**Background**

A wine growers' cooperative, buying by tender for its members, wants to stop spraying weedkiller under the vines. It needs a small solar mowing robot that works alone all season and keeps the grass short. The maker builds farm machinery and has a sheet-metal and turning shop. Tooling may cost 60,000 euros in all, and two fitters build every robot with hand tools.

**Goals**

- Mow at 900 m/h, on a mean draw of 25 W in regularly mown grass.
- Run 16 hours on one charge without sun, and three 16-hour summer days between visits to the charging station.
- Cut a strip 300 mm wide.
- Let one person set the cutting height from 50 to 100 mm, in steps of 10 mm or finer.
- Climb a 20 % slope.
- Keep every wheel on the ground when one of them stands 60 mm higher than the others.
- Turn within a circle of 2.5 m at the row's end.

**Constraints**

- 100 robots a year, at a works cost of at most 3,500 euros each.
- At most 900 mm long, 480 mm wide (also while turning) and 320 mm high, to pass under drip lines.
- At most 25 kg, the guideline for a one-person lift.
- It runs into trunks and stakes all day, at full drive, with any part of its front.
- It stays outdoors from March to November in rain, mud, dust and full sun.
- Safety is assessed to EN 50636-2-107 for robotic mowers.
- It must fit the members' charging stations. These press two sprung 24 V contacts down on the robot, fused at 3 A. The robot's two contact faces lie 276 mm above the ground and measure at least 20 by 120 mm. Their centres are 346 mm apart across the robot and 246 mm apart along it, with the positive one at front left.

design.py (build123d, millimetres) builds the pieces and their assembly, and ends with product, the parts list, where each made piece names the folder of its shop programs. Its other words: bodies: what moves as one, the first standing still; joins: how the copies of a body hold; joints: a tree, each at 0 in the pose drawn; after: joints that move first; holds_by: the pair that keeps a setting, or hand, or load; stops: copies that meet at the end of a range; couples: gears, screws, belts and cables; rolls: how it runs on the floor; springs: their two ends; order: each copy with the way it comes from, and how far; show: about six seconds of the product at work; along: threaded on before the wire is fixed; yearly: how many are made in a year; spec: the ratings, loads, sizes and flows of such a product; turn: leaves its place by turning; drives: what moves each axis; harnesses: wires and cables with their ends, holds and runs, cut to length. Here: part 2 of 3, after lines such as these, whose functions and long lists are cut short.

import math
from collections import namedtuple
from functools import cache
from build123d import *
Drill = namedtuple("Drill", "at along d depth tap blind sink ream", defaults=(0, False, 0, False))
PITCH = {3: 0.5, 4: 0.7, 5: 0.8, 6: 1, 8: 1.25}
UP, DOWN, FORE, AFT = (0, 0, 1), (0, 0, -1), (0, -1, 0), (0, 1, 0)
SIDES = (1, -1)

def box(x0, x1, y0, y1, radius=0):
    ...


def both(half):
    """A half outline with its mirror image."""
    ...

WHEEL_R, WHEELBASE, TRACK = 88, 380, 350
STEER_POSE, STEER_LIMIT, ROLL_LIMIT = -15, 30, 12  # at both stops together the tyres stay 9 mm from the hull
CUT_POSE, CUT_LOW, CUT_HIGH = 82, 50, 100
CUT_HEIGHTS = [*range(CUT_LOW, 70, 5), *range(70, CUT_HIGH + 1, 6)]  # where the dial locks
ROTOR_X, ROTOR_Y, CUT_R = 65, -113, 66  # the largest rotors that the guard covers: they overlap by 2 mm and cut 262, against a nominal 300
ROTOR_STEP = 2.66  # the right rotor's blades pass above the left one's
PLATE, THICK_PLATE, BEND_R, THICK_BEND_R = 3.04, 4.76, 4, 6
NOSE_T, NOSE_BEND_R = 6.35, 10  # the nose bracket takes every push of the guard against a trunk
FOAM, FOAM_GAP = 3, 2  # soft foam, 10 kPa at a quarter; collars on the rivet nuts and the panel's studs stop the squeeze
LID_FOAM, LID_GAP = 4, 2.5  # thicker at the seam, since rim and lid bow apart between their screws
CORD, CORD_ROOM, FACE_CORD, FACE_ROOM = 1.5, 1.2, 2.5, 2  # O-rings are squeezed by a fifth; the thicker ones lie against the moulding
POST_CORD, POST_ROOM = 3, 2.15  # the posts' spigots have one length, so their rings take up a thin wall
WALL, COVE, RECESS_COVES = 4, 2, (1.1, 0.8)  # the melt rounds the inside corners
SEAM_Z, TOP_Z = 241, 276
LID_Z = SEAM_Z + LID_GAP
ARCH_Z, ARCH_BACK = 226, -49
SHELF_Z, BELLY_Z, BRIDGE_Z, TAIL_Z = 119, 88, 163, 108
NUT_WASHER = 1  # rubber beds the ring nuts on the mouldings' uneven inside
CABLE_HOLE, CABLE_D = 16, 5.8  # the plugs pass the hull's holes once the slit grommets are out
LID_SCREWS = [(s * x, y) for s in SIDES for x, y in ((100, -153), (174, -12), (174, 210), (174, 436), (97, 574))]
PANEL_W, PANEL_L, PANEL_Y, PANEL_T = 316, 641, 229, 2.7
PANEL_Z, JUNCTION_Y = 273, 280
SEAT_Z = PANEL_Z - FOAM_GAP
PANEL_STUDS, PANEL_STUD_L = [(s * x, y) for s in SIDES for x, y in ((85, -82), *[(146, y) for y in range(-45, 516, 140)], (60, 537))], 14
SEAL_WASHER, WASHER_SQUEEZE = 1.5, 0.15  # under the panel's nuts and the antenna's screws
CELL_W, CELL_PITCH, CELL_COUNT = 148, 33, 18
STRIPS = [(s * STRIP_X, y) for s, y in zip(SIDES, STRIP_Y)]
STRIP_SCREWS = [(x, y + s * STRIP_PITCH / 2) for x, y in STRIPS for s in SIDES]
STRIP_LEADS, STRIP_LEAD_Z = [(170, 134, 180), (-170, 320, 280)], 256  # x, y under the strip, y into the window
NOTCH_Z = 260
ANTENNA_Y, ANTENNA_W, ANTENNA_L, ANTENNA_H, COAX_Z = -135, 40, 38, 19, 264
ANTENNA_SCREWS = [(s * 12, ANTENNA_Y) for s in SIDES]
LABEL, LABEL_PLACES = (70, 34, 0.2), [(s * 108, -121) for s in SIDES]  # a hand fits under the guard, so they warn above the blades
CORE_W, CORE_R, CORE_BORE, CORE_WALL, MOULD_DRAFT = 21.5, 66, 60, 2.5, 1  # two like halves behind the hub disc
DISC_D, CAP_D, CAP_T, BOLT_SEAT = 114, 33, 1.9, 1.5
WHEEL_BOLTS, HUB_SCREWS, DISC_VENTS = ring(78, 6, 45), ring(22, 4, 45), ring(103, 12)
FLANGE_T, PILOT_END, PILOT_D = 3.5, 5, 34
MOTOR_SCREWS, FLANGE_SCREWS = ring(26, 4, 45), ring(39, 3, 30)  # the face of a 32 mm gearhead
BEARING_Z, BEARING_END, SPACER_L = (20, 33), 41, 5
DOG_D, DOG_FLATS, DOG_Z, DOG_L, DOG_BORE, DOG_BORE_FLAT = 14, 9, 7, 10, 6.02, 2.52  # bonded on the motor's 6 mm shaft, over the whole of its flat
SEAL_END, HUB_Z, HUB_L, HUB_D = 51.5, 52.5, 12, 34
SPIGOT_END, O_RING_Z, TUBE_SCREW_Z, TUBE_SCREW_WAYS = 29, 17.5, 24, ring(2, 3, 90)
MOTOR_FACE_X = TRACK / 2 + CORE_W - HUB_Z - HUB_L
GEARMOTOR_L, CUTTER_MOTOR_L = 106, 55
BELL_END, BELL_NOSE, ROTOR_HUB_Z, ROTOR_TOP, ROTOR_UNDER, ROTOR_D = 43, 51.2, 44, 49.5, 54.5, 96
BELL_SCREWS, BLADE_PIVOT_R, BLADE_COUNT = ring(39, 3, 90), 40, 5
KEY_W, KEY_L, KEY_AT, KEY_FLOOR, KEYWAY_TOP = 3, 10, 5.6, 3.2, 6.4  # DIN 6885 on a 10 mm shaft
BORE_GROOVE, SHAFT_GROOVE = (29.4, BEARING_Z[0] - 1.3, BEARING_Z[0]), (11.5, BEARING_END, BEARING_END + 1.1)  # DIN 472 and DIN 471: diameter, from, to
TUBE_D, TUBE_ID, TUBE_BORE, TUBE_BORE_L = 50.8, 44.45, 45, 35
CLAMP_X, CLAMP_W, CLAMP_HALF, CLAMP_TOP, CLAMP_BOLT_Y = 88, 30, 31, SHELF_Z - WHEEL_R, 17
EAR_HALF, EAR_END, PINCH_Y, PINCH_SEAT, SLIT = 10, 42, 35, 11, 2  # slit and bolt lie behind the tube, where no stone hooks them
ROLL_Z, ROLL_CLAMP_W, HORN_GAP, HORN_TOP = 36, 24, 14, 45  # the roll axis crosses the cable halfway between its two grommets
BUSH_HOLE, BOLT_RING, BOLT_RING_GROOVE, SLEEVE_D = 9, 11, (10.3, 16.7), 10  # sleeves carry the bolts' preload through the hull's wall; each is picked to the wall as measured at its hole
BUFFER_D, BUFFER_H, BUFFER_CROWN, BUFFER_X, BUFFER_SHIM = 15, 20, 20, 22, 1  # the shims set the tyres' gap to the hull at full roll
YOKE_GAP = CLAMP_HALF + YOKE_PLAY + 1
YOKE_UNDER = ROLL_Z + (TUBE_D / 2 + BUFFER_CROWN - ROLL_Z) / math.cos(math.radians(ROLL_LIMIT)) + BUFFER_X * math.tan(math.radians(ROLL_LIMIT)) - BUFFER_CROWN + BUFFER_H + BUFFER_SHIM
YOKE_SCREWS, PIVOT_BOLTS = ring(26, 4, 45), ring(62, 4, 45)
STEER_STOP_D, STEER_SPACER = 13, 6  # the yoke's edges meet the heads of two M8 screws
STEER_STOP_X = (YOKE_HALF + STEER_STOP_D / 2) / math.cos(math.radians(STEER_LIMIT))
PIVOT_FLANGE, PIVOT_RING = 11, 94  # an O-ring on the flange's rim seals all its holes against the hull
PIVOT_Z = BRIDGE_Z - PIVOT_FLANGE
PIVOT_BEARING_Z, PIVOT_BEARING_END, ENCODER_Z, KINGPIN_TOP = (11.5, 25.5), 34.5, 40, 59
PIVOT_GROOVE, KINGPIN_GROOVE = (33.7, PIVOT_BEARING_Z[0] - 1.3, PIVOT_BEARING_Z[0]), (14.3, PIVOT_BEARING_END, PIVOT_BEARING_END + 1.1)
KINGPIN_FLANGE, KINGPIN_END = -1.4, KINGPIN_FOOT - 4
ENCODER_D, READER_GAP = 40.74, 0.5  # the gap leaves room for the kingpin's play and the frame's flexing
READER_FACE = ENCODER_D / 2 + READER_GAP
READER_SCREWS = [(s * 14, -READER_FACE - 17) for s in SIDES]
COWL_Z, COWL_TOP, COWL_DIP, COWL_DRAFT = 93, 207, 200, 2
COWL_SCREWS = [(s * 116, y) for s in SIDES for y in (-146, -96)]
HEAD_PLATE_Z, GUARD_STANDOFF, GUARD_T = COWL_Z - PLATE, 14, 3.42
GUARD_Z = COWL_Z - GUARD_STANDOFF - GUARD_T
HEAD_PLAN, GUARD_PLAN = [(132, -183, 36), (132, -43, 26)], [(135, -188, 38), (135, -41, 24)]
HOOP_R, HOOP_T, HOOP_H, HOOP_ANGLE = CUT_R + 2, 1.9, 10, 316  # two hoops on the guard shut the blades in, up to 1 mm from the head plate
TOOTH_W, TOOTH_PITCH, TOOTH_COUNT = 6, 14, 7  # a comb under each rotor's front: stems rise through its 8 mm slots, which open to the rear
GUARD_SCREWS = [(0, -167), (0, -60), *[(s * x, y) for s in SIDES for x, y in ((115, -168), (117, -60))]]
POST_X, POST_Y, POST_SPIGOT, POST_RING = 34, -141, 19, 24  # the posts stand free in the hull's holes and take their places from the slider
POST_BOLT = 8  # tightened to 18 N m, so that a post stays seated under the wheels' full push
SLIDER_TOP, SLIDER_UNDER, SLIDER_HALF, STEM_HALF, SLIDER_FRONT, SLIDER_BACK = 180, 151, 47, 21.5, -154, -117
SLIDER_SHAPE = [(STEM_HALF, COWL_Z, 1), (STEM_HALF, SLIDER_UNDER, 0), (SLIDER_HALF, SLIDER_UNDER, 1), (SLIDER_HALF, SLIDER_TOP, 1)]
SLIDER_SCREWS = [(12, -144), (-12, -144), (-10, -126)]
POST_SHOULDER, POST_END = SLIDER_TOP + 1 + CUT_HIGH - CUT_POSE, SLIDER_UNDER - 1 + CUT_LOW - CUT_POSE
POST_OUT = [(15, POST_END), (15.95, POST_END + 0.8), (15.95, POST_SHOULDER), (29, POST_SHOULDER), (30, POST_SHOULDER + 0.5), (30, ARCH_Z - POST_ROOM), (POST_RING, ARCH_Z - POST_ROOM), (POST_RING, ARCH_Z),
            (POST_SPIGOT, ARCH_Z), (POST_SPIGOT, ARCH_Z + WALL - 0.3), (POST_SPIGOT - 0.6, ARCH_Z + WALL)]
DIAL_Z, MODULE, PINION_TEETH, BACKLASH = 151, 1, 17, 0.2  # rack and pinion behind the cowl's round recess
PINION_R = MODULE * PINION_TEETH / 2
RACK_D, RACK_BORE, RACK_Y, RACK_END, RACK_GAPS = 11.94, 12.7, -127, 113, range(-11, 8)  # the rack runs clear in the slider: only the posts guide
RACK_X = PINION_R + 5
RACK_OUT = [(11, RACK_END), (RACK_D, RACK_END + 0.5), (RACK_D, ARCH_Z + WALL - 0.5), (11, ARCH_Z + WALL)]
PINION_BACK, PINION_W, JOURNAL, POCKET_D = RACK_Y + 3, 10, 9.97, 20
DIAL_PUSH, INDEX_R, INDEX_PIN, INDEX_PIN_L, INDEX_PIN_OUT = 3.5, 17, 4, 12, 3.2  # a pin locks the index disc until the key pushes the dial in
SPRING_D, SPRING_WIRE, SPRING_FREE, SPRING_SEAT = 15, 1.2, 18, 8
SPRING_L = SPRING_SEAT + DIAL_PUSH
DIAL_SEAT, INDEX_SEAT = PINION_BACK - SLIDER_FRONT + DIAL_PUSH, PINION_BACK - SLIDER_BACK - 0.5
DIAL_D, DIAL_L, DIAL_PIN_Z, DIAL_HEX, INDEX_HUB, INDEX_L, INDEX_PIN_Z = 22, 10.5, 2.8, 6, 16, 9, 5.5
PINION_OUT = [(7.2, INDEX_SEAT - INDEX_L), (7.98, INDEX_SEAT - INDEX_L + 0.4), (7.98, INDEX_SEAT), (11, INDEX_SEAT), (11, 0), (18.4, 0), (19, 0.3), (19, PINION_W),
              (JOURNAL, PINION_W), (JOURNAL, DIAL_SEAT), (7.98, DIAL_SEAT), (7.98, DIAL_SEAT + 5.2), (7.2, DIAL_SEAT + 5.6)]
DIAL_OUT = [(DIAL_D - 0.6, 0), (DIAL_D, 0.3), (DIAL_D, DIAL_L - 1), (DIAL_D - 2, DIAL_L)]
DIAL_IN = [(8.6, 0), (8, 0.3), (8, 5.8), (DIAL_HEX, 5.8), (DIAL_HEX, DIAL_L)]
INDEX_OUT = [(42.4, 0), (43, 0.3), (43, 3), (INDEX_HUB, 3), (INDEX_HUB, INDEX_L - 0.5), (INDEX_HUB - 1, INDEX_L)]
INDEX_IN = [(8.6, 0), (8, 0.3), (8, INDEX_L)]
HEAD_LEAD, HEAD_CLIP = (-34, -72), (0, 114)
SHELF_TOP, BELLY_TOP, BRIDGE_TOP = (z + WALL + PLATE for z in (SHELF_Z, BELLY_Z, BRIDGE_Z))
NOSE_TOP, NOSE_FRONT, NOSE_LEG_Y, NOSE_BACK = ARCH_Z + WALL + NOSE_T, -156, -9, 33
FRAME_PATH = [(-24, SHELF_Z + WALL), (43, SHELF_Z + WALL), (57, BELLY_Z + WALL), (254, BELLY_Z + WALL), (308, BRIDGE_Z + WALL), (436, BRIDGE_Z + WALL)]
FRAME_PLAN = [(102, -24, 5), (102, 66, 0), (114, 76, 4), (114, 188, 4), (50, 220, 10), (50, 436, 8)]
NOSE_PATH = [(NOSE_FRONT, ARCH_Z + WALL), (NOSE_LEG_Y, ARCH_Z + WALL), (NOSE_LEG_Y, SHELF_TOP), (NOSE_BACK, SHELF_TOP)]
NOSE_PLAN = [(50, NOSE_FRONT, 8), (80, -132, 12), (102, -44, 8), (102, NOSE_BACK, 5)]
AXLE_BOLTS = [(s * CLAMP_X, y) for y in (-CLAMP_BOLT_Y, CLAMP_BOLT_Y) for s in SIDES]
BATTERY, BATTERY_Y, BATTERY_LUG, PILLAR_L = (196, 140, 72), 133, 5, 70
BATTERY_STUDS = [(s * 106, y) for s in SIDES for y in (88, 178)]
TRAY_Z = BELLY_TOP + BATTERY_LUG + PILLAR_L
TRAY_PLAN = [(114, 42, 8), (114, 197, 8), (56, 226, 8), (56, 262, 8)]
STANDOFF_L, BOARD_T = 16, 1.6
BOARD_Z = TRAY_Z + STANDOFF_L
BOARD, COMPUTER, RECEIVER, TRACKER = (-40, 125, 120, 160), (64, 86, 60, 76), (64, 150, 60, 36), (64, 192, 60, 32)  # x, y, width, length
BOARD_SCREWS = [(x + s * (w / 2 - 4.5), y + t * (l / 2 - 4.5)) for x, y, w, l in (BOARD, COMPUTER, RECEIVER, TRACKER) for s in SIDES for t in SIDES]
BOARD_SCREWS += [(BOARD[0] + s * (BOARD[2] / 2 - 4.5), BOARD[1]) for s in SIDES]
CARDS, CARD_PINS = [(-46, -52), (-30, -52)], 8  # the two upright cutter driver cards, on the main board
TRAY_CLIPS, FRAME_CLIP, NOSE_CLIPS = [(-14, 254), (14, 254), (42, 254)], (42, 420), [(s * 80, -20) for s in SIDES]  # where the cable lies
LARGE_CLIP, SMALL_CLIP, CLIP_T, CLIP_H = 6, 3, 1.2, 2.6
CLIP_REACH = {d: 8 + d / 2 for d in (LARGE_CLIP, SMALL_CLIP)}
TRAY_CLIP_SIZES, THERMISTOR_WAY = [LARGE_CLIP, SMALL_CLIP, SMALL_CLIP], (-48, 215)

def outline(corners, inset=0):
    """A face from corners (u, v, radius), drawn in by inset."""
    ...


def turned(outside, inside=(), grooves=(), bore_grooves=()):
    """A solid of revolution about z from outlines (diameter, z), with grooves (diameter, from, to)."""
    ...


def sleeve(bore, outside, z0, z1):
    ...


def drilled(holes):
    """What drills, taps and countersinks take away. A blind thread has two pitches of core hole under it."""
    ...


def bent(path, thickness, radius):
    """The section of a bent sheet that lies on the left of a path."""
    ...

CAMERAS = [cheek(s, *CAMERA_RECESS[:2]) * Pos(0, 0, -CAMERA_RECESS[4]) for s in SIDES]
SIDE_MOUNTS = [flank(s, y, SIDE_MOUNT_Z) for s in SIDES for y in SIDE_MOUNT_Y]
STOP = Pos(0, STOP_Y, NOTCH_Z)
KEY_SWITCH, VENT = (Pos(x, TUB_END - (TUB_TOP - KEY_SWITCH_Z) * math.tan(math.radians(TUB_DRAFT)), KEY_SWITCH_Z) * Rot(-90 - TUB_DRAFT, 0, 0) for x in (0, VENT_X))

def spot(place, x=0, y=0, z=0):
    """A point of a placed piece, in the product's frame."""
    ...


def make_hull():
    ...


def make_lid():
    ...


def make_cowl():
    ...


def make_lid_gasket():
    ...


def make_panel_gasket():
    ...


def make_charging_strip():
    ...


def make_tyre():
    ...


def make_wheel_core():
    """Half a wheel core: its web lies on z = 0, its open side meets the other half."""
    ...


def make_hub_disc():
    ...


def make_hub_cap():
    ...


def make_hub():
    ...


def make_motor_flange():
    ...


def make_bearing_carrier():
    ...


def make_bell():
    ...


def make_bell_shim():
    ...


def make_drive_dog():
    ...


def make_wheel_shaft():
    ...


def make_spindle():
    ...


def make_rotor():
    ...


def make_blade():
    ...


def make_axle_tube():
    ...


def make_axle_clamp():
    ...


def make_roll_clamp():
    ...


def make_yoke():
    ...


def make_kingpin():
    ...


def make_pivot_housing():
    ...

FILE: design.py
# Cutting head

SPINDLES = [Plane((s * ROTOR_X, ROTOR_Y, COWL_Z + BELL_END + shim), x_dir=(-1, 0, 0), z_dir=DOWN).location for s, shim in zip(SIDES, (0, ROTOR_STEP))]
HEAD_PLATE_HOLES = [Drill((*spot(p, x, y)[:2], 0), UP, 3.4, PLATE, sink=6.75) for p in SPINDLES for x, y in BELL_SCREWS]


def make_head_plate():
    with BuildPart() as plate:
        with BuildSketch():
            add(outline(both(HEAD_PLAN)))
            for d, places in ((28.3, [(s * ROTOR_X, ROTOR_Y) for s in SIDES]), (4.5, COWL_SCREWS), (5.5, SLIDER_SCREWS), (7.1, GUARD_SCREWS)):
                with Locations(places):
                    Circle(d / 2, mode=Mode.SUBTRACT)
        extrude(amount=PLATE)
        add(drilled(HEAD_PLATE_HOLES), mode=Mode.SUBTRACT)
    return plate.part


def make_guard():
    teeth = [(k - TOOTH_COUNT // 2) * TOOTH_PITCH for k in range(TOOTH_COUNT)]
    with BuildSketch() as eye:
        Circle(CUT_R)
        with Locations([(x, -math.sqrt((ROTOR_D / 2 + TOOTH_W / 2) ** 2 - x**2) - CUT_R / 2) for x in teeth]):
            SlotCenterToCenter(CUT_R, TOOTH_W, rotation=90, mode=Mode.SUBTRACT)
        with Locations((teeth[-1] + TOOTH_PITCH, 0)):  # the outermost bar runs through, where a hand holds the rim
            Rectangle(TOOTH_W, 2 * CUT_R, mode=Mode.SUBTRACT)
    left = Pos(ROTOR_X, ROTOR_Y) * eye.sketch
    with BuildPart() as guard:
        with BuildSketch() as plan:
            add(outline(both(GUARD_PLAN)))
            add([left, left.mirror(Plane.YZ)], mode=Mode.SUBTRACT)
            fillet(plan.vertices().filter_by_position(Axis.X, -0.1, 0.1), 2)
            with Locations(GUARD_SCREWS):
                Circle(2.25, mode=Mode.SUBTRACT)
        extrude(amount=GUARD_T)
    return guard.part


@cache
def make_guard_hoop():
    with BuildPart() as hoop:
        with BuildSketch(Plane.XZ):
            add(outline(box(HOOP_R, HOOP_R + HOOP_T, 0, HOOP_H)))
        revolve(axis=Axis.Z, revolution_arc=HOOP_ANGLE)
    return hoop.part


SLIDER_BORES = [*[Drill((s * POST_X, POST_Y, SLIDER_TOP), DOWN, 18, SLIDER_TOP - SLIDER_UNDER, ream=True) for s in SIDES], Drill((RACK_X, RACK_Y, SLIDER_TOP), DOWN, RACK_BORE, SLIDER_TOP - COWL_Z)]
SLIDER_HOLES = [
    Drill((0, SLIDER_FRONT, DIAL_Z), AFT, 12, PINION_BACK - PINION_W - SLIDER_FRONT, ream=True),
    Drill((0, SLIDER_FRONT, DIAL_Z), AFT, SPRING_D + 1, SPRING_SEAT),
    Drill((0, SLIDER_BACK, DIAL_Z + INDEX_R), FORE, INDEX_PIN - 0.02, SLIDER_BACK - SLIDER_FRONT, ream=True),
    *[Drill((x, y, COWL_Z), UP, 5, 11, PITCH[5], True) for x, y in SLIDER_SCREWS],
    Drill((HEAD_CLIP[0], SLIDER_BACK, HEAD_CLIP[1] - CLIP_REACH[LARGE_CLIP]), FORE, 4, 7, PITCH[4], True)]
POCKET_DEPTH = SLIDER_BACK - PINION_BACK + PINION_W + 1


def make_head_slider():
    with BuildPart() as slider:
        with BuildSketch(Plane.XZ.offset(-SLIDER_BACK)):
            add(outline(both(SLIDER_SHAPE)))
        extrude(amount=SLIDER_BACK - SLIDER_FRONT)
        with BuildSketch(Plane.XZ.offset(-SLIDER_BACK)):
            with Locations((0, DIAL_Z)):
                Circle(POCKET_D / 2)
        extrude(amount=POCKET_DEPTH, mode=Mode.SUBTRACT)
        add(drilled(SLIDER_BORES + SLIDER_HOLES), mode=Mode.SUBTRACT)
    return slider.part


POST_HOLES = [Drill((0, 0, POST_END), UP, 6, 13, PITCH[6], True), Drill((0, 0, ARCH_Z + WALL), DOWN, POST_BOLT, 16, PITCH[POST_BOLT], True)]
RACK_HOLES = [Drill((0, 0, ARCH_Z + WALL), DOWN, 5, 11, PITCH[5], True)]
PINION_HOLES = [Drill((0, 4, z), FORE, 2.5, 8) for z in (DIAL_SEAT + DIAL_PIN_Z, INDEX_SEAT - INDEX_PIN_Z)]
DIAL_HOLES = [Drill((0, DIAL_D / 2, DIAL_PIN_Z), FORE, 2.5, DIAL_D)]
INDEX_TURNS = [(height - CUT_POSE) / PINION_R for height in CUT_HEIGHTS]
INDEX_HOLES = [Drill((0, INDEX_HUB / 2, INDEX_PIN_Z), FORE, 2.5, INDEX_HUB), *[Drill((INDEX_R * math.sin(a), INDEX_R * math.cos(a), 0), UP, INDEX_PIN + 0.1, 3) for a in INDEX_TURNS]]


@cache
def make_post():
    with BuildPart() as post:
        add(turned(POST_OUT))
        add(drilled(POST_HOLES), mode=Mode.SUBTRACT)
    return post.part


def make_rack():
    line, slope = PINION_R - RACK_X, math.tan(math.radians(20))
    half = math.pi * MODULE / 4
    with BuildPart() as rack:
        add(turned(RACK_OUT))
        with BuildSketch(Plane.XZ):
            with Locations([(line, DIAL_Z + k * math.pi * MODULE) for k in RACK_GAPS]):
                add(outline([(x, s * (half - x * slope)) for x, s in ((-1.2, 1), (1.25, 1), (1.25, -1), (-1.2, -1))]))
        extrude(amount=RACK_D, both=True, mode=Mode.SUBTRACT)
        add(drilled(RACK_HOLES), mode=Mode.SUBTRACT)
    return rack.part


def make_pinion():
    pressure = math.radians(20)
    base, root = PINION_R * math.cos(pressure), PINION_R - 1.25 * MODULE

    def flank_point(r, side):
        roll = math.acos(min(base / r, 1))
        half_gap = (math.pi * MODULE / 2 + BACKLASH) / (2 * PINION_R) + math.tan(roll) - roll - math.tan(pressure) + pressure
        return r * math.cos(half_gap), side * r * math.sin(half_gap)

    radii = [base + (PINION_R + 1.1 * MODULE - base) * k / 4 for k in range(5)]
    with BuildSketch() as gap:
        with BuildLine():
            for side in SIDES:
                Spline(*[flank_point(r, side) for r in radii])
            Polyline(flank_point(base, 1), flank_point(root, 1), flank_point(root, -1), flank_point(base, -1))
            Polyline(flank_point(radii[-1], 1), (PINION_R + 2, 0), flank_point(radii[-1], -1))
        make_face()
    with BuildPart() as pinion:
        add(turned(PINION_OUT))
        with BuildSketch():
            with PolarLocations(0, PINION_TEETH, 180 / PINION_TEETH):
                add(gap.sketch)
        extrude(amount=PINION_W, mode=Mode.SUBTRACT)
        add(drilled(PINION_HOLES), mode=Mode.SUBTRACT)
    return pinion.part


def make_height_dial():
    with BuildPart() as dial:
        add(turned(DIAL_OUT, [*DIAL_IN[:3], (0, DIAL_IN[2][1]), (0, DIAL_L)]))
        with BuildSketch():
            RegularPolygon(DIAL_HEX / 2 + 0.03, 6, major_radius=False)  # takes a 6 mm hexagon key, ISO 2936
        extrude(amount=DIAL_L, mode=Mode.SUBTRACT)
        add(drilled(DIAL_HOLES), mode=Mode.SUBTRACT)
    return dial.part


def make_index_disc():
    with BuildPart() as disc:
        add(turned(INDEX_OUT, INDEX_IN))
        add(drilled(INDEX_HOLES), mode=Mode.SUBTRACT)
    return disc.part


def make_dial_spring():
    """It presses with 18 N at rest and 28 N pushed in."""
    return sleeve(SPRING_D - 2 * SPRING_WIRE, SPRING_D, 0, SPRING_L)


# Frame

FRAME_STUDS, NOSE_STUDS = [(FRAME_CLIP[0] - CLIP_REACH[SMALL_CLIP], FRAME_CLIP[1])], [(x, y - CLIP_REACH[SMALL_CLIP]) for x, y in NOSE_CLIPS]
NOSE_HOLES = [*[Drill((x, y, SHELF_TOP), UP, 6.6, NOSE_T) for x, y in AXLE_BOLTS[2:]], *[Drill((x, y, NOSE_TOP), DOWN, 4, NOSE_T) for x, y in NOSE_STUDS]]
TRAY_STUDS = [(x - CLIP_REACH[d], y) for (x, y), d in zip(TRAY_CLIPS, TRAY_CLIP_SIZES)]


def make_frame():
    with BuildPart() as frame:
        with BuildSketch(Plane.YZ):
            add(bent(FRAME_PATH, PLATE, BEND_R))
        extrude(amount=120, both=True)
        with BuildSketch():
            add(outline(both(FRAME_PLAN)))
            add(outline(box(-70, 70, 88, 178, 16)), mode=Mode.SUBTRACT)
            for d, y, places in ((6.6, 0, AXLE_BOLTS), (CABLE_HOLE + 6, 0, [(0, 0)]), (5, 0, BATTERY_STUDS), (4, 0, FRAME_STUDS), (44.4, WHEELBASE, [(0, 0)]), (5.5, WHEELBASE, PIVOT_BOLTS), (4.2, WHEELBASE, READER_SCREWS)):
                with Locations((0, y)), Locations(places):
                    Circle(d / 2, mode=Mode.SUBTRACT)
        extrude(amount=TOP_Z, mode=Mode.INTERSECT)
    return frame.part


def make_nose_bracket():
    with BuildPart() as bracket:
        with BuildSketch(Plane.YZ):
            add(bent(NOSE_PATH, NOSE_T, NOSE_BEND_R))
        extrude(amount=120, both=True)
        with BuildSketch():
            add(outline(both(NOSE_PLAN)))
            for d, places in ((POST_BOLT + 1, [(s * POST_X, POST_Y) for s in SIDES]), (5.5, [(RACK_X, RACK_Y)]), (CABLE_HOLE + 6, [HEAD_LEAD])):
                with Locations(places):
                    Circle(d / 2, mode=Mode.SUBTRACT)
        extrude(amount=TOP_Z, mode=Mode.INTERSECT)
        with BuildSketch(Plane.XZ):  # the cables pass between its two legs
            add(outline(box(-50, 50, SHELF_Z - 30, 200, 20)))
        extrude(amount=40, both=True, mode=Mode.SUBTRACT)
        add(drilled(NOSE_HOLES), mode=Mode.SUBTRACT)
    return bracket.part


def make_tray():
    with BuildPart() as tray:
        with BuildSketch():
            add(outline(both(TRAY_PLAN)))
            add(outline(box(-80, 0, 66, 184, 12)), mode=Mode.SUBTRACT)
            for d, places in ((5.5, BATTERY_STUDS), (4.2, BOARD_SCREWS), (4, TRAY_STUDS), (12, [THERMISTOR_WAY])):
                with Locations(places):
                    Circle(d / 2, mode=Mode.SUBTRACT)
        extrude(amount=PLATE)
    return tray.part


BOARD_HOLES = [(x - BOARD[0], y - BOARD[1]) for x, y in BOARD_SCREWS[:4] + BOARD_SCREWS[-2:]]
CARD_HOLES = [(0, 2.54 * (k - (CARD_PINS - 1) / 2)) for k in range(CARD_PINS)]


def make_main_board():
    with BuildPart() as board:
        with BuildSketch():
            Rectangle(*BOARD[2:])
            with Locations(BOARD_HOLES):
                Circle(1.6, mode=Mode.SUBTRACT)
            with Locations(CARDS), Locations(CARD_HOLES):
                Circle(0.5, mode=Mode.SUBTRACT)
        extrude(amount=BOARD_T)
    return board.part


# Bought parts

ON_FLOOR = (Align.CENTER, Align.CENTER, Align.MIN)
BUSH_PRESS, GROMMET_PRESS = 0.08, 0.6  # over their holes
CAP_HEAD, BUTTON_HEAD, NUT_FLATS = {3: 5.5, 4: 7, 5: 8.5, 6: 10, 8: STEER_STOP_D}, {3: 5.7, 4: 7.6, 5: 9.5, 6: 10.5, 8: 14}, {4: 7}


def hexagon(flats, z0, z1):
    with BuildPart(mode=Mode.PRIVATE) as bar:
        with BuildSketch(Plane.XY.offset(z0)):
            RegularPolygon(flats / 2, 6, major_radius=False)
        extrude(amount=z1 - z0)
    return bar.part


def socketed(shape, flats, depth):
    """A turned screw with a hexagon socket in its top."""
    with BuildPart() as screw:
        add(turned(shape))
        add(hexagon(flats, shape[-1][1] - depth, shape[-1][1]), mode=Mode.SUBTRACT)
    return screw.part


@cache
def cap_screw(d, length):
    return socketed([(0.8 * d, -length), (d, 0.1 * d - length), (d, 0), (CAP_HEAD[d], 0), (CAP_HEAD[d], 0.9 * d), (0.9 * CAP_HEAD[d], d)], {3: 2.5, 8: 6}.get(d, d - 1), 0.55 * d)


@cache
def button_screw(d, length):
    head = BUTTON_HEAD[d]
    return socketed([(0.8 * d, -length), (d, 0.1 * d - length), (d, 0), (head, 0), (head, 0.1 * d), (0.8 * head, 0.36 * d), (0.48 * head, 0.55 * d)], {3: 2, 4: 2.5, 5: 3, 6: 4, 8: 5}[d], 0.33 * d)


@cache
def sunk_screw(d, length):
    return socketed([(0.8 * d, -length), (d, 0.1 * d - length), (d, -0.62 * d), (2.24 * d, 0)], {3: 2, 4: 2.5}[d], 0.44 * d)


@cache
def set_screw(d, length):
    return socketed([(0.77 * d, -length), (d, 0.12 * d - length), (d, 0)], d / 2, 2)


@cache
def make_roll_pin():
    return socketed([(8, -13), (8, -2.8), (6.25, -2.8), (6.25, 0), (9.98, 0), (9.98, 10), (16, 10), (16, 16.4), (14.8, 17)], 5, 4.2)


@cache
def make_blade_screw():
    return socketed([(4, -5), (4, 0), (5, 0), (5, 1), (10, 1), (10, 1.8), (6, 3)], 2.5, 1.8)


@cache
def lock_nut(d):
    with BuildPart() as nut:
        add([hexagon(NUT_FLATS[d], 0, 0.8 * d), sleeve(0, 0.9 * NUT_FLATS[d], 0, d + 1)])
        Hole(d / 2)
    return nut.part


@cache
def make_ring_nut():
    with BuildPart() as nut:
        add(hexagon(19, 0, 2.5))
        Hole(8)
    return nut.part


def make_stop_nut():
    with BuildPart() as nut:
        add(sleeve(16, 19.5, 0, 3))
        with PolarLocations(9.75, 2):
            Box(1.6, 2.5, 6, mode=Mode.SUBTRACT)
    return nut.part


@cache
def closed_insert(d):
    return turned([(d + 1.4, -8), (d + 2, -7.4), (d + 2, 0)], [(0, -8), (0, -7), (d, -7), (d, 0)])


@cache
def make_pillar():
    with BuildPart() as pillar:
        add(hexagon(8, 0, PILLAR_L))
        add([sleeve(0, 5, 0, 12), sleeve(0, 5, PILLAR_L - 12, PILLAR_L)], mode=Mode.SUBTRACT)
    return pillar.part


@cache
def plain(bore, outside, z0, z1):
    """Bearing rings, spacers, washers, standoffs and studs."""
    return sleeve(bore, outside, z0, z1)


@cache
def flanged(bore, outside, length, flange, flange_t):
    """Bushes, grommets and set nuts: the flange lies on z = 0 and the body goes down."""
    return turned([(outside - 0.4, -length), (outside, 0.4 - length), (outside, 0), (flange, 0), (flange, flange_t)], [(bore, -length), (bore, flange_t)])


@cache
def circlip(groove, width, lug, thickness, outward):
    """DIN 471 stands outward from its groove (1), DIN 472 inward (-1)."""
    r = groove / 2
    eye = r + outward * lug / 2
    eyes = [(s * 3.4, -math.sqrt(eye**2 - 3.4**2)) for s in SIDES]
    with BuildPart() as clip:
        with BuildSketch():
            Circle(max(r, r + outward * width))
            Circle(min(r, r + outward * width), mode=Mode.SUBTRACT)
            with Locations(eyes):
                Circle(lug / 2 - 0.1)
                Circle(0.85, mode=Mode.SUBTRACT)
            Rectangle(4, groove, align=(Align.CENTER, Align.MAX), mode=Mode.SUBTRACT)
        extrude(amount=thickness)
    return clip.part


@cache
def lip_seal(d, outside):
    """The air side lies on z = 0. The rubber case is 0.2 larger than its seat."""
    return turned([(outside + 0.2, 0), (outside + 0.2, 6.4), (outside - 0.7, 7), (outside - 2.6, 7), (outside - 2.6, 2), (d + 4.2, 2), (d + 4.2, 6.6)], [(d, 0), (d, 0.6), (d + 2.6, 2), (d, 5), (d + 3, 6.6)])


@cache
def o_ring(middle, cord=CORD):
    with BuildPart() as seal:
        Torus(middle / 2, cord / 2)
    return seal.part


@cache
def make_key():
    with BuildPart() as key:
        with BuildSketch():
            SlotOverall(KEY_L, KEY_W)
        extrude(amount=KEY_W)
    return key.part


def motor(shape):
    """A motor's case behind its face at z = 0."""
    with BuildPart() as case:
        add(turned([*shape, (32, 0), (16, 0), (16, 2)]))
        add(sleeve(0, 6.1, -8, 2), mode=Mode.SUBTRACT)
        with Locations(MOTOR_SCREWS):
            Hole(1.5, 6)
    return case.part


@cache
def make_gearmotor():
    with BuildPart() as case:
        add(motor([(20, -GEARMOTOR_L), (21, -GEARMOTOR_L + 9), (22, -GEARMOTOR_L + 9), (22, -50), (30, -50), (32, -48)]))  # encoder, motor, gearhead
        with Locations((0, 0, -GEARMOTOR_L)):  # socket for a JST PH 6 plug
            Box(14.2, 4.9, 10, mode=Mode.SUBTRACT)
    return case.part


@cache
def make_cutter_motor():
    return motor([(29, -CUTTER_MOTOR_L), (32, 1.5 - CUTTER_MOTOR_L)])


@cache
def make_motor_shaft():
    with BuildPart() as stub:
        add(turned([(5.98, -8), (5.98, 18.6), (5.2, 19)]))
        with Locations((0, 3.5, 13)):
            Box(6, 2, 12, mode=Mode.SUBTRACT)
    return stub.part


@cache
def make_buffer():
    with BuildPart() as buffer:
        Cylinder(BUFFER_D / 2, BUFFER_H + 1, align=ON_FLOOR)
        with Locations((0, 0, BUFFER_H - BUFFER_CROWN)):
            Sphere(BUFFER_CROWN, mode=Mode.INTERSECT)
        add(sleeve(0, 4, -6, 0))
    return buffer.part


def make_index_pin():
    return turned([(INDEX_PIN - 0.8, 0), (INDEX_PIN, 0.4), (INDEX_PIN, INDEX_PIN_L - 0.4), (INDEX_PIN - 0.8, INDEX_PIN_L)])


def make_encoder_ring():
    with BuildPart() as wheel:
        add(turned([(ENCODER_D, 0), (ENCODER_D, 10), (27, 10), (27, 18)], [(15, 0), (15, 18)]))
        add(drilled([Drill((13.5, 0, 14), (-1, 0, 0), 4, 7), Drill((0, 13.5, 14), FORE, 4, 7)]), mode=Mode.SUBTRACT)
    return wheel.part


def make_encoder_reader():
    with BuildPart() as reader:
        with BuildSketch():
            add(outline(box(-17.5, 17.5, -READER_FACE - 25, -READER_FACE, 1.5)))
        extrude(amount=10)
        with Locations([(x, y, 10) for x, y in READER_SCREWS]):
            CounterBoreHole(1.7, 2.9, 3.2)
    return reader.part


@cache
def p_clip(d):
    """The cable runs along y; the screw is at +x."""
    loop, bend, end = (d + CLIP_T) / 2, 1 + CLIP_T / 2, CLIP_REACH[d] + 5
    middle, upper = loop + CLIP_T / 2, 1.5 * CLIP_T + 0.2
    fall = math.degrees(math.asin((middle - upper - bend) / (loop + bend)))
    knee = (loop + bend) * math.cos(math.radians(fall))
    with BuildPart() as clip:
        with BuildLine(Plane.XZ) as path:
            Line((end, CLIP_T / 2), (0, CLIP_T / 2))
            CenterArc((0, middle), loop, -90, -270 - fall)
            CenterArc((knee, upper + bend), bend, 180 - fall, 90 + fall)
            Line((knee, upper), (end, upper))
        with BuildSketch(Plane((end, 0, CLIP_T / 2), x_dir=AFT, z_dir=(-1, 0, 0))):
            Rectangle(10, CLIP_T)
        sweep(path=path.line)
        with Locations((CLIP_REACH[d], 0)):
            Cylinder(2.2, 10, mode=Mode.SUBTRACT)
        fillet(clip.edges().filter_by(Axis.Z).group_by(Axis.X)[-1], 4)
    return clip.part


@cache
def make_screw_plug():
    return turned([(10.4, -6), (12, -4.6), (11.3, -4.3), (11.3, 0), (12.6, 0), (12.6, 0.5)], [(0, -6), (0, -5.2), (9.6, -5.2), (9.8, 0.5)])


def make_solar_panel():
    with BuildPart() as panel:
        with Locations((0, PANEL_Y)):
            Box(PANEL_W, PANEL_L, PANEL_T, align=ON_FLOOR)
        with Locations(PANEL_STUDS):
            add(turned([(4, -PANEL_STUD_L), (4, -FOAM_GAP), (10, -FOAM_GAP), (10, 0)]))
        with Locations((0, JUNCTION_Y, -12)):  # junction box
            Box(50, 36, 12, align=ON_FLOOR)
    return panel.part


def make_solar_cells():
    with BuildSketch() as string:
        for k in range(CELL_COUNT):
            y, first, last = (k - CELL_COUNT / 2) * CELL_PITCH, 9 * (k % 6 == 0), 9 * (k % 6 == 5)
            add(outline(both([(CELL_W / 2, y + 1, first), (CELL_W / 2, y + CELL_PITCH - 1, last)])))
        with GridLocations(CELL_W / 4, 0, 4, 1):  # ribbons
            Rectangle(1.5, CELL_COUNT * CELL_PITCH + 8)
    with BuildPart() as cells:
        with BuildSketch():
            with GridLocations(CELL_W + 3, 0, 2, 1):
                add(string.sketch)
            with Locations((0, CELL_COUNT * CELL_PITCH / 2 + 4)):  # the bus that puts the two strings in series
                Rectangle(1.8 * CELL_W, 2)
        extrude(amount=0.3)
    return cells.part


def make_antenna():
    with BuildPart() as antenna:
        with BuildSketch():
            RectangleRounded(ANTENNA_W, ANTENNA_L, 7)
        extrude(amount=ANTENNA_H)
        chamfer(antenna.edges().group_by(Axis.Z)[-1], 4.5)
        with Locations([(x, 0) for x, _ in ANTENNA_SCREWS]):
            Hole(1.5, 7)
    return antenna.part


@cache
def make_warning_label():
    with BuildPart() as label:
        with BuildSketch():
            RectangleRounded(*LABEL[:2], 4)
        extrude(amount=LABEL[2])
    return label.part


@cache
def make_camera():
    return turned([(14, -24), (14, -12), (16, -12), (16, 0), (19.5, 0), (19.5, 1), (18, 1.8), (13, 1.8), (9, 0), (5, 0.8)])


def panel_switch(depth, bezel, bore, floor):
    """The case of a switch for a 16 mm hole, with two solder tabs."""
    with BuildPart() as body:
        add(turned([(15, -depth), (15, -8), (16, -8), (16, 0), (20, 0), (20, bezel - 1), (18, bezel)]))
        add(sleeve(0, bore, floor, bezel), mode=Mode.SUBTRACT)
        with Locations((4, 0, -depth), (-4, 0, -depth)):
            Box(0.5, 2.8, 7)
    return body.part


def make_stop_head():
    with BuildPart() as head:
        add(turned([(13.1, 3), (13.1, 9), (29, 9), (29, 20)]))
        fillet(head.edges().group_by(Axis.Z)[-1], 7)
    return head.part


def make_key_barrel():
    with BuildPart() as barrel:
        add(sleeve(0, 11.8, -12, 3))
        Box(1.6, 7, 16, mode=Mode.SUBTRACT)
    return barrel.part


def make_battery():
    with BuildPart() as battery:
        with BuildSketch():
            RectangleRounded(*BATTERY[:2], 10)
        extrude(amount=BATTERY[2])
        fillet(battery.edges().group_by(Axis.Z)[-1], 3)
        with BuildSketch():
            with Locations([(x, y - BATTERY_Y) for x, y in BATTERY_STUDS]):
                RectangleRounded(17, 18, 0.4)
                Circle(2.75, mode=Mode.SUBTRACT)
        extrude(amount=BATTERY_LUG)
    return battery.part


SOCKET_H, SMA_X, SMA_H = 6, 19, 9
COMPUTER_SOCKETS, RECEIVER_SOCKETS, TRACKER_SOCKETS = [(11, -32), (-11, -32), (-9, 32)], [(-9, -12)], [(-9, -10)]

def module(place, sockets, can, coax=False):
    """A bought circuit module with its screening can (x, y, width, length, height) and upright sockets."""
    width, length = place[2:]
    with BuildPart() as unit:
        with BuildSketch():
            RectangleRounded(width, length, 3)
            with GridLocations(width - 9, length - 9, 2, 2):
                Circle(1.6, mode=Mode.SUBTRACT)
        extrude(amount=BOARD_T)
        with Locations((*can[:2], BOARD_T)):
            Box(*can[2:], align=ON_FLOOR)
        if can[4] > 12:  # cooling fins
            with Locations((*can[:2], BOARD_T + 5)), GridLocations(5, 0, can[2] // 5, 1):
                Box(3, can[3], can[4], align=ON_FLOOR, mode=Mode.SUBTRACT)
        with Locations([(x, y, BOARD_T) for x, y in sockets]):
            Box(13, 6, SOCKET_H, align=ON_FLOOR)
        if coax:  # SMA socket
            with Locations((SMA_X, 0, BOARD_T)):
                Cylinder(6.35 / 2, SMA_H, align=ON_FLOOR)
    return unit.part


@cache
def make_driver_card():
    with BuildPart() as card:
        Box(2.5, 2.54 * CARD_PINS, 2.5, align=ON_FLOOR)
        with Locations((0, 0, 2.5)):
            Box(BOARD_T, 40, 30, align=ON_FLOOR)
        with Locations((1.8, -8, 18), (1.8, 9, 18)):
            Box(2, 10, 12)
        with Locations(CARD_HOLES):
            add(sleeve(0, 0.9, -3, 0))
    return card.part


# Places
FLIP, KEYED = Rot(180, 0, 0), Rot(0, 0, 90)
FRONT_AXLE = Pos(0, 0, WHEEL_R)
REAR_AXLE = Pos(0, WHEELBASE, WHEEL_R) * Rot(0, 0, STEER_POSE)
PIVOT = Pos(0, WHEELBASE, PIVOT_Z)
KINGPIN = PIVOT * Rot(0, 0, STEER_POSE)
WHEELS = [axle * Plane((s * MOTOR_FACE_X, 0, 0), x_dir=(0, s, 0), z_dir=(s, 0, 0)).location for axle in (FRONT_AXLE, REAR_AXLE) for s in SIDES]
STACKS = WHEELS + SPINDLES
HUB_SEATS = [HUB_Z] * 4 + [ROTOR_HUB_Z] * 2
DISC_Z = HUB_Z + HUB_L
CLAMPS = [*[FRONT_AXLE * Pos(s * CLAMP_X, 0, 0) for s in SIDES], REAR_AXLE]
GROMMETS = [REAR_AXLE * Pos(0, 0, TUBE_D / 2), KINGPIN * Pos(0, 0, KINGPIN_TOP), KINGPIN * Pos(0, 0, KINGPIN_END) * FLIP, FRONT_AXLE * Pos(0, 0, TUBE_D / 2)]
ROLL_PINS = [REAR_AXLE * Pos(0, s * CLAMP_HALF, ROLL_Z) * Rot(-s * 90, 0, 0) for s in SIDES]
BUFFERS = [REAR_AXLE * Pos(s * BUFFER_X, 0, YOKE_UNDER) * FLIP for s in SIDES]
STEER_STOPS = [PIVOT * Pos(s * STEER_STOP_X, 0, 0) * FLIP for s in SIDES]
TUBE_SCREWS = [p * Plane((TUBE_D / 2 * x, TUBE_D / 2 * y, TUBE_SCREW_Z), z_dir=(x, y, 0)).location for p in WHEELS for x, y in TUBE_SCREW_WAYS]
ENCODER_SCREWS = [KINGPIN * Plane((13.49 * x, 13.49 * y, ENCODER_Z + 14), z_dir=(x, y, 0)).location for x, y in ((1, 0), (0, 1))]
BLADES = [p * KEYED * Rot(0, 0, 360 * k / BLADE_COUNT) * Pos(BLADE_PIVOT_R, 0, ROTOR_UNDER) for p in SPINDLES for k in range(BLADE_COUNT)]
PINION = Pos(0, PINION_BACK, DIAL_Z) * Rot(90, 0, 0)
DIAL = PINION * Pos(0, 0, DIAL_SEAT)
INDEX = PINION * Pos(0, 0, INDEX_SEAT) * Rot(0, 180, 0)
HOOPS = [Pos(s * ROTOR_X, ROTOR_Y, GUARD_Z + GUARD_T) * Rot(0, 0, 90 - 90 * s - HOOP_ANGLE / 2) for s in SIDES]
POSTS = [Pos(s * POST_X, POST_Y, 0) for s in SIDES]
LARGE_CLIPS = [Pos(*TRAY_CLIPS[0], TRAY_Z + PLATE) * Rot(0, 0, 180), Plane((HEAD_CLIP[0], SLIDER_BACK, HEAD_CLIP[1]), x_dir=DOWN, z_dir=AFT).location]
SMALL_CLIPS = [*[Pos(x, y, TRAY_Z + PLATE) * Rot(0, 0, 180) for x, y in TRAY_CLIPS[1:]], Pos(*FRAME_CLIP, BRIDGE_TOP) * Rot(0, 0, 180), *[Pos(x, y, NOSE_TOP) * Rot(0, 0, -90) for x, y in NOSE_CLIPS]]
CLIP_STUDS = [p * Pos(CLIP_REACH[d], 0, 0) for d, clips in ((LARGE_CLIP, LARGE_CLIPS[:1]), (SMALL_CLIP, SMALL_CLIPS)) for p in clips]
CLIP_SHEETS = [PLATE] * 4 + [NOSE_T] * 2
PANEL_WASHERS, ANTENNA_WASHERS = ([Pos(x, y, z - WALL + WASHER_SQUEEZE) * FLIP for x, y in places] for z, places in ((SEAT_Z, PANEL_STUDS), (NOTCH_Z, ANTENNA_SCREWS)))
NUT_WASHERS = [p * Pos(0, 0, WASHER_SQUEEZE - WALL) * FLIP for p in (*CAMERAS, KEY_SWITCH, VENT, STOP)]
LEAD_SEALS = [*[Pos(x, y, SEAT_Z - WALL) for x, y, _ in STRIP_LEADS], Pos(0, -107.2, COAX_Z) * Rot(90, 0, 0)]

if __name__ == "__main__":
    assembly = Compound(children=[
        Location() * make_hull(),  # Hull-1
        *[Pos(x, y, SEAM_Z) * flanged(5, 7, 11.5, 10, LID_GAP) for x, y in LID_SCREWS],  # Rivet nut
        *[p * closed_insert(5) for p in SIDE_MOUNTS],  # Side mount
        *[p * make_camera() for p in CAMERAS],  # Camera
        *[p * plain(16.1, 19.5, 0, NUT_WASHER) for p in NUT_WASHERS],  # Nut washer
        *[p * Pos(0, 0, NUT_WASHER) * make_ring_nut() for p in NUT_WASHERS[:-1]],  # Ring nut
        KEY_SWITCH * panel_switch(28, 3, 12, -12),  # Key switch-1
        KEY_SWITCH * make_key_barrel(),  # Key barrel-1
        VENT * flanged(0, 16, 10, 20, 5),  # Vent-1
        STOP * panel_switch(9, 4, 13.4, -1),  # Stop switch-1
        NUT_WASHERS[-1] * Pos(0, 0, NUT_WASHER) * make_stop_nut(),  # Stop nut-1
        STOP * make_stop_head(),  # Stop button-1
        Location() * make_frame(),  # Frame-1
        Location() * make_nose_bracket(),  # Nose bracket-1
        *[Pos(x, y, z + WALL) * flanged(CABLE_D, CABLE_HOLE + 2 * GROMMET_PRESS, 5, 20, 5) for x, y, z in ((0, 0, SHELF_Z), (*HEAD_LEAD, ARCH_Z))],  # Hull grommet
        *[Pos(x, y, SHELF_Z) * plain(6.4, SLEEVE_D, 0, WALL) for x, y in AXLE_BOLTS],  # Axle sleeve
        *[Pos(x, WHEELBASE + y, BRIDGE_Z) * plain(5.3, SLEEVE_D, 0, WALL) for x, y in PIVOT_BOLTS],  # Pivot sleeve
        Pos(0, 0, SEAM_Z + (LID_GAP - LID_FOAM) / 2) * make_lid_gasket(),  # Lid gasket-1
        Location() * make_lid(),  # Lid-1
        *[Pos(x, y, LID_Z + WALL) * button_screw(5, 16) for x, y in LID_SCREWS],  # Lid screw
        *[Pos(x, y, TOP_Z) * make_screw_plug() for x, y in LID_SCREWS],  # Screw cap
        Pos(0, 0, SEAT_Z) * make_panel_gasket(),  # Panel gasket-1
        Pos(0, 0, PANEL_Z) * make_solar_panel(),  # Solar panel-1
        Pos(0, PANEL_Y, PANEL_Z + PANEL_T) * make_solar_cells(),  # Solar cells-1
        *[p * plain(4.1, 12, 0, SEAL_WASHER) for p in PANEL_WASHERS],  # Sealing washer
        *[p * Pos(0, 0, SEAL_WASHER) * lock_nut(4) for p in PANEL_WASHERS],  # Panel nut
        *[Pos(x, y, SEAT_Z) * make_charging_strip() for x, y in STRIPS],  # Charging strip
        *[Pos(x, y, SEAT_Z) * closed_insert(4) for x, y in STRIP_SCREWS],  # Strip insert
        *[Pos(x, y, SEAT_Z + THICK_PLATE) * sunk_screw(4, 10) for x, y in STRIP_SCREWS],  # Strip screw
        *[p * plain(2, 5 + GROMMET_PRESS, 0, 2) for p in LEAD_SEALS],  # Lead seal
        Pos(0, ANTENNA_Y, NOTCH_Z) * make_antenna(),  # Antenna-1
        *[p * plain(3.1, 7, 0, SEAL_WASHER) for p in ANTENNA_WASHERS],  # Antenna washer
        *[p * Pos(0, 0, SEAL_WASHER) * button_screw(3, 10) for p in ANTENNA_WASHERS],  # Antenna screw
        *[Pos(x, y, TOP_Z) * make_warning_label() for x, y in LABEL_PLACES],  # Warning label
        *[p * make_axle_tube() for p in (FRONT_AXLE, REAR_AXLE)],  # Axle tube
        *[p * make_axle_clamp() for p in CLAMPS[:2]],  # Axle clamp
        REAR_AXLE * make_roll_clamp(),  # Roll clamp-1
        *[p * Pos(0, PINCH_Y, -EAR_HALF) * FLIP * cap_screw(6, 25) for p in CLAMPS],  # Pinch bolt
        *[Pos(x, y, SHELF_TOP) * cap_screw(6, 16) for x, y in AXLE_BOLTS[:2]],  # Axle bolt
        *[Pos(x, y, SHELF_TOP + NOSE_T) * cap_screw(6, 22) for x, y in AXLE_BOLTS[2:]],  # Bracket bolt
        *[Pos(x, y, SHELF_Z - FACE_ROOM / 2) * o_ring(BOLT_RING + FACE_CORD, FACE_CORD) for x, y in AXLE_BOLTS],  # Bolt ring
        *[p * flanged(CABLE_D, BUSH_HOLE + GROMMET_PRESS, 5, 13, 2) for p in GROMMETS],  # Grommet
        *[p * make_gearmotor() for p in WHEELS],  # Gearmotor
        *[p * make_motor_shaft() for p in WHEELS],  # Gearmotor shaft
        *[p * make_cutter_motor() for p in SPINDLES],  # Cutter motor
        *[p * make_motor_shaft() for p in SPINDLES],  # Cutter motor shaft
        *[p * make_motor_flange() for p in STACKS],  # Motor flange
        *[p * Pos(x, y, PILOT_END) * sunk_screw(3, 10) for p in STACKS for x, y in MOTOR_SCREWS],  # Motor screw
        *[p * Pos(x, y, 0) * FLIP * cap_screw(3, 10) for p in STACKS for x, y in FLANGE_SCREWS],  # Flange screw
        *[p * make_bearing_carrier() for p in WHEELS],  # Bearing carrier
        *[p * make_bell() for p in SPINDLES],  # Bell
        *[p * make_wheel_shaft() for p in WHEELS],  # Wheel shaft
        *[p * make_spindle() for p in SPINDLES],  # Spindle
        *[p * Pos(0, 0, DOG_Z) * make_drive_dog() for p in STACKS],  # Drive dog
        *[p * Pos(0, 0, z) * plain(12, 17.1, 0, 8) for p in STACKS for z in BEARING_Z],  # Bearing inner ring
        *[p * Pos(0, 0, z) * plain(17.7, 28, 0, 8) for p in STACKS for z in BEARING_Z],  # Bearing outer ring
        *[p * Pos(0, 0, BEARING_Z[1] - SPACER_L) * plain(12.1, 16, 0, SPACER_L) for p in STACKS],  # Bearing spacer
        *[p * Pos(0, 0, BEARING_Z[1] - SPACER_L) * plain(24, 27.9, 0, SPACER_L) for p in STACKS],  # Outer spacer
        *[p * Pos(0, 0, BEARING_END) * circlip(SHAFT_GROOVE[0], 1.6, 3.3, 1, 1) for p in STACKS],  # Shaft circlip
        *[p * Pos(0, 0, BEARING_Z[0] - 1.2) * circlip(BORE_GROOVE[0], 2.6, 4.8, 1.2, -1) for p in STACKS],  # Bore circlip
        *[p * Plane((0, KEY_FLOOR, z + KEY_AT), x_dir=UP, z_dir=AFT).location * make_key() for p, z in zip(STACKS, HUB_SEATS)],  # Key
        *[p * Pos(0, 0, SEAL_END) * FLIP * lip_seal(12, 22) for p in WHEELS],  # Wheel seal
        *[p * Pos(0, 0, O_RING_Z) * o_ring(TUBE_BORE - CORD_ROOM) for p in WHEELS],  # O-ring
        *[p * button_screw(3, 8) for p in TUBE_SCREWS],  # Tube screw
        *[p * Pos(0, 0, HUB_Z) * KEYED * make_hub() for p in WHEELS],  # Hub
        *[p * Pos(0, 0, DISC_Z) * make_hub_disc() for p in WHEELS],  # Hub disc
        *[p * Pos(0, 0, DISC_Z + PLATE) * make_hub_cap() for p in WHEELS],  # Hub cap
        *[p * Pos(x, y, DISC_Z + PLATE + CAP_T) * button_screw(4, 14) for p in WHEELS for x, y in HUB_SCREWS],  # Hub screw
        *[p * Pos(0, 0, z) * button_screw(4, 8) for p, z in zip(STACKS, [DISC_Z + PLATE + CAP_T] * 4 + [ROTOR_HUB_Z + HUB_L + 1] * 2)],  # End screw
        *[p * half * make_wheel_core() for p in WHEELS for half in (Pos(0, 0, DISC_Z - 2 * CORE_W), Pos(0, 0, DISC_Z) * KEYED * FLIP)],  # Wheel core
        *[p * Pos(0, 0, DISC_Z - CORE_W) * Rot(90 - 90 * s, 0, 0) * make_tyre() for p, s in zip(WHEELS, SIDES * 2)],  # Tyre
        *[p * Pos(x, y, DISC_Z - 2 * CORE_W + BOLT_SEAT) * FLIP * cap_screw(4, 50) for p in WHEELS for x, y in WHEEL_BOLTS],  # Wheel bolt
        *[p * Pos(x, y, DISC_Z + PLATE) * lock_nut(4) for p in WHEELS for x, y in WHEEL_BOLTS],  # Wheel nut
        REAR_AXLE * make_yoke(),  # Yoke-1
        *[p * Pos(0, 0, YOKE_GAP - CLAMP_HALF) * FLIP * flanged(10.04, 12 + BUSH_PRESS, 6, 18, 1) for p in ROLL_PINS],  # Roll bush
        *[p * make_roll_pin() for p in ROLL_PINS],  # Roll pin
        *[p * plain(4.3, BUFFER_D, 0, BUFFER_SHIM) for p in BUFFERS],  # Buffer shim
        *[p * Pos(0, 0, BUFFER_SHIM) * make_buffer() for p in BUFFERS],  # Buffer
        *[p * plain(8.4, STEER_STOP_D, 0, STEER_SPACER) for p in STEER_STOPS],  # Steering stop spacer
        *[p * Pos(0, 0, STEER_SPACER) * cap_screw(8, 16) for p in STEER_STOPS],  # Steering stop
        *[REAR_AXLE * Pos(x, y, YOKE_UNDER) * FLIP * cap_screw(4, 10) for x, y in YOKE_SCREWS],  # Yoke screw
        KINGPIN * make_kingpin(),  # Kingpin-1
        PIVOT * make_pivot_housing(),  # Pivot housing-1
        PIVOT * lip_seal(20, 35),  # Pivot seal-1
        PIVOT * Pos(0, 0, PIVOT_FLANGE - FACE_ROOM / 2) * o_ring(PIVOT_RING + FACE_CORD, FACE_CORD),  # Flange ring-1
        *[PIVOT * Pos(0, 0, z) * plain(15, 20.4, 0, 9) for z in PIVOT_BEARING_Z],  # Pivot inner ring
        *[PIVOT * Pos(0, 0, z) * plain(21, 32, 0, 9) for z in PIVOT_BEARING_Z],  # Pivot outer ring
        PIVOT * Pos(0, 0, PIVOT_BEARING_Z[1] - SPACER_L) * plain(15.1, 19, 0, SPACER_L),  # Pivot spacer-1
        PIVOT * Pos(0, 0, PIVOT_BEARING_Z[1] - SPACER_L) * plain(28, 31.9, 0, SPACER_L),  # Pivot outer spacer-1
        PIVOT * Pos(0, 0, PIVOT_BEARING_END) * circlip(KINGPIN_GROOVE[0], 2, 3.6, 1, 1),  # Kingpin circlip-1
        PIVOT * Pos(0, 0, PIVOT_BEARING_Z[0] - 1.2) * circlip(PIVOT_GROOVE[0], 2.9, 5.4, 1.2, -1),  # Pivot circlip-1
        *[Pos(x, WHEELBASE + y, BRIDGE_TOP) * cap_screw(5, 16) for x, y in PIVOT_BOLTS],  # Pivot bolt
        KINGPIN * Pos(0, 0, ENCODER_Z) * make_encoder_ring(),  # Encoder ring-1
        *[p * set_screw(4, 6) for p in ENCODER_SCREWS],  # Encoder set screw
        PIVOT * Pos(0, 0, ENCODER_Z) * make_encoder_reader(),  # Encoder reader-1
        *[Pos(x, WHEELBASE + y, BRIDGE_Z + WALL) * plain(3, 4.2, 0, 25) for x, y in READER_SCREWS],  # Reader standoff
        *[PIVOT * Pos(x, y, ENCODER_Z + 6.8) * cap_screw(3, 12) for x, y in READER_SCREWS],  # Reader screw
        Location() * make_cowl(),  # Cowl-1
        *[Pos(x, y, COWL_Z) * FLIP * plain(4, 5, -4, 0) for x, y in COWL_SCREWS],  # Cowl insert
        *[Pos(x, y, HEAD_PLATE_Z) * FLIP * button_screw(4, 8) for x, y in COWL_SCREWS],  # Cowl screw
        Pos(0, 0, HEAD_PLATE_Z) * make_head_plate(),  # Head plate-1
        SPINDLES[1] * Pos(0, 0, BELL_END) * make_bell_shim(),  # Bell shim-1
        *[Pos(*h.at[:2], HEAD_PLATE_Z) * FLIP * sunk_screw(3, 12) for h in HEAD_PLATE_HOLES],  # Bell screw
        Pos(0, 0, GUARD_Z) * make_guard(),  # Guard-1
        *[p * make_guard_hoop() for p in HOOPS],  # Guard hoop
        *[Pos(x, y, COWL_Z) * FLIP * plain(4, 7.1, 0, GUARD_STANDOFF) for x, y in GUARD_SCREWS],  # Guard standoff
        *[Pos(x, y, GUARD_Z) * FLIP * button_screw(4, 12) for x, y in GUARD_SCREWS],  # Guard screw
        *[p * Pos(0, 0, ROTOR_HUB_Z) * KEYED * make_rotor() for p in SPINDLES],  # Rotor
        *[p * Pos(0, 0, ROTOR_HUB_Z + HUB_L) * plain(4.3, 12, 0, 1) for p in SPINDLES],  # Rotor washer
        *[p * Pos(0, 0, 1) * FLIP * make_blade() for p in BLADES],  # Blade
        *[p * make_blade_screw() for p in BLADES],  # Blade screw
        Location() * make_head_slider(),  # Head slider-1
        *[Pos(x, y, HEAD_PLATE_Z) * FLIP * button_screw(5, 12) for x, y in SLIDER_SCREWS],  # Slider screw
        *[p * end * flanged(16.04, 18 + BUSH_PRESS, 11, 24, 1) for end in (Pos(0, 0, SLIDER_TOP), Pos(0, 0, SLIDER_UNDER) * FLIP) for p in POSTS],  # Post bush
        *[p * make_post() for p in POSTS],  # Post
        *[p * Pos(0, 0, ARCH_Z - POST_ROOM / 2) * o_ring(POST_RING + POST_CORD, POST_CORD) for p in POSTS],  # Post ring
        *[p * Pos(0, 0, NOSE_TOP) * button_screw(POST_BOLT, 20) for p in POSTS],  # Post bolt
        *[p * Pos(0, 0, POST_END) * FLIP * plain(6.4, 18, 0, 1.6) for p in POSTS],  # Stop washer
        *[p * Pos(0, 0, POST_END - 1.6) * FLIP * button_screw(6, 12) for p in POSTS],  # Stop screw
        Pos(RACK_X, RACK_Y, 0) * make_rack(),  # Rack-1
        Pos(RACK_X, RACK_Y, ARCH_Z) * FLIP * flanged(11.6, CABLE_HOLE + GROMMET_PRESS, WALL, 19, 1.5),  # Rack grommet-1
        Pos(RACK_X, RACK_Y, NOSE_TOP) * button_screw(5, 12),  # Rack bolt-1
        PINION * make_pinion(),  # Pinion-1
        PINION * Pos(0, 0, PINION_W + 1) * FLIP * flanged(10.04, 12 + BUSH_PRESS, 11, 18, 1),  # Pinion bush-1
        DIAL * make_height_dial(),  # Height dial-1
        DIAL * Pos(0, DIAL_D / 2, DIAL_PIN_Z) * Rot(-90, 0, 0) * plain(1.5, 2.5, -DIAL_D, 0),  # Dial pin-1
        DIAL * Pos(0, 0, -SPRING_L) * make_dial_spring(),  # Dial spring-1
        INDEX * make_index_disc(),  # Index disc-1
        INDEX * Pos(0, INDEX_HUB / 2, INDEX_PIN_Z) * Rot(-90, 0, 0) * plain(1.5, 2.5, -INDEX_HUB, 0),  # Disc pin-1
        Pos(0, SLIDER_BACK + INDEX_PIN_OUT, DIAL_Z + INDEX_R) * Rot(90, 0, 0) * make_index_pin(),  # Index pin-1
        *[Pos(x, y, BELLY_Z + WALL) * plain(0, 5, 0, 15) for x, y in BATTERY_STUDS],  # Battery stud
        Pos(0, BATTERY_Y, BELLY_TOP) * make_battery(),  # Battery-1
        *[Pos(x, y, BELLY_TOP + BATTERY_LUG) * make_pillar() for x, y in BATTERY_STUDS],  # Pillar
        Pos(0, 0, TRAY_Z) * make_tray(),  # Tray-1
        *[Pos(x, y, TRAY_Z + PLATE) * button_screw(5, 12) for x, y in BATTERY_STUDS],  # Tray screw
        *[Pos(x, y, TRAY_Z) * plain(3, 4.2, 0, STANDOFF_L) for x, y in BOARD_SCREWS],  # Board standoff
        Pos(*BOARD[:2], BOARD_Z) * make_main_board(),  # Main board-1
        *[Pos(BOARD[0] + x, BOARD[1] + y, BOARD_Z + BOARD_T) * make_driver_card() for x, y in CARDS],  # Cutter driver
        Pos(*COMPUTER[:2], BOARD_Z) * module(COMPUTER, COMPUTER_SOCKETS, (0, 0, 42, 46, 16)),  # Computer-1
        Pos(*RECEIVER[:2], BOARD_Z) * module(RECEIVER, RECEIVER_SOCKETS, (-4, 5, 22, 17, 3), coax=True),  # Receiver-1
        Pos(*TRACKER[:2], BOARD_Z) * module(TRACKER, TRACKER_SOCKETS, (0, 6, 42, 18, 10)),  # Tracker-1
        *[Pos(x, y, BOARD_Z + BOARD_T) * button_screw(3, 8) for x, y in BOARD_SCREWS],  # Board screw
        *[p * p_clip(LARGE_CLIP) for p in LARGE_CLIPS],  # Large clip
        *[p * p_clip(SMALL_CLIP) for p in SMALL_CLIPS],  # Small clip
        *[p * Pos(0, 0, -sheet) * plain(0, 4, 0, 15) for p, sheet in zip(CLIP_STUDS, CLIP_SHEETS)],  # Clip stud
        *[p * Pos(0, 0, CLIP_H) * lock_nut(4) for p in CLIP_STUDS],  # Clip nut
        LARGE_CLIPS[1] * Pos(CLIP_REACH[LARGE_CLIP], 0, CLIP_H) * button_screw(4, 8),  # Clip screw-1
    ])


def copies(name, last, first=1):
    return [f"{name}-{k}" for k in range(first, last + 1)]


def share(name, k, each):
    """The copies that belong to the k-th of several like assemblies."""
    return copies(name, k * each, (k - 1) * each + 1)


def of(k, *names):
    return [f"{name}-{k}" for name in names]


def put(what, source=None, travel=30):
    return {"put": [what] if isinstance(what, str) else what, **({"from": list(source), "travel": travel} if source else {})}


def unit(name, material, finish, grams, *threads, **more):
    return {"bought": name, "material": material, "finish": finish, "grams": grams, **({"threads": list(threads)} if threads else {}), **more}


def thread(male, d, z0, z1, at=(0, 0), pitch=0):
    return {"male": male, "d": d, "pitch": pitch or PITCH[d], "from": [*at, z0], "to": [*at, z1]}


BAR, SHEET, STEEL_BAR, STEEL_SHEET, HARD_STEEL = "aluminium 6061-T6", "aluminium 5052-H32", "stainless steel 303", "stainless steel 304", "stainless steel 420"
YELLOW, BLACK = "#f4c90a plastic", "#202124 anodised aluminium"
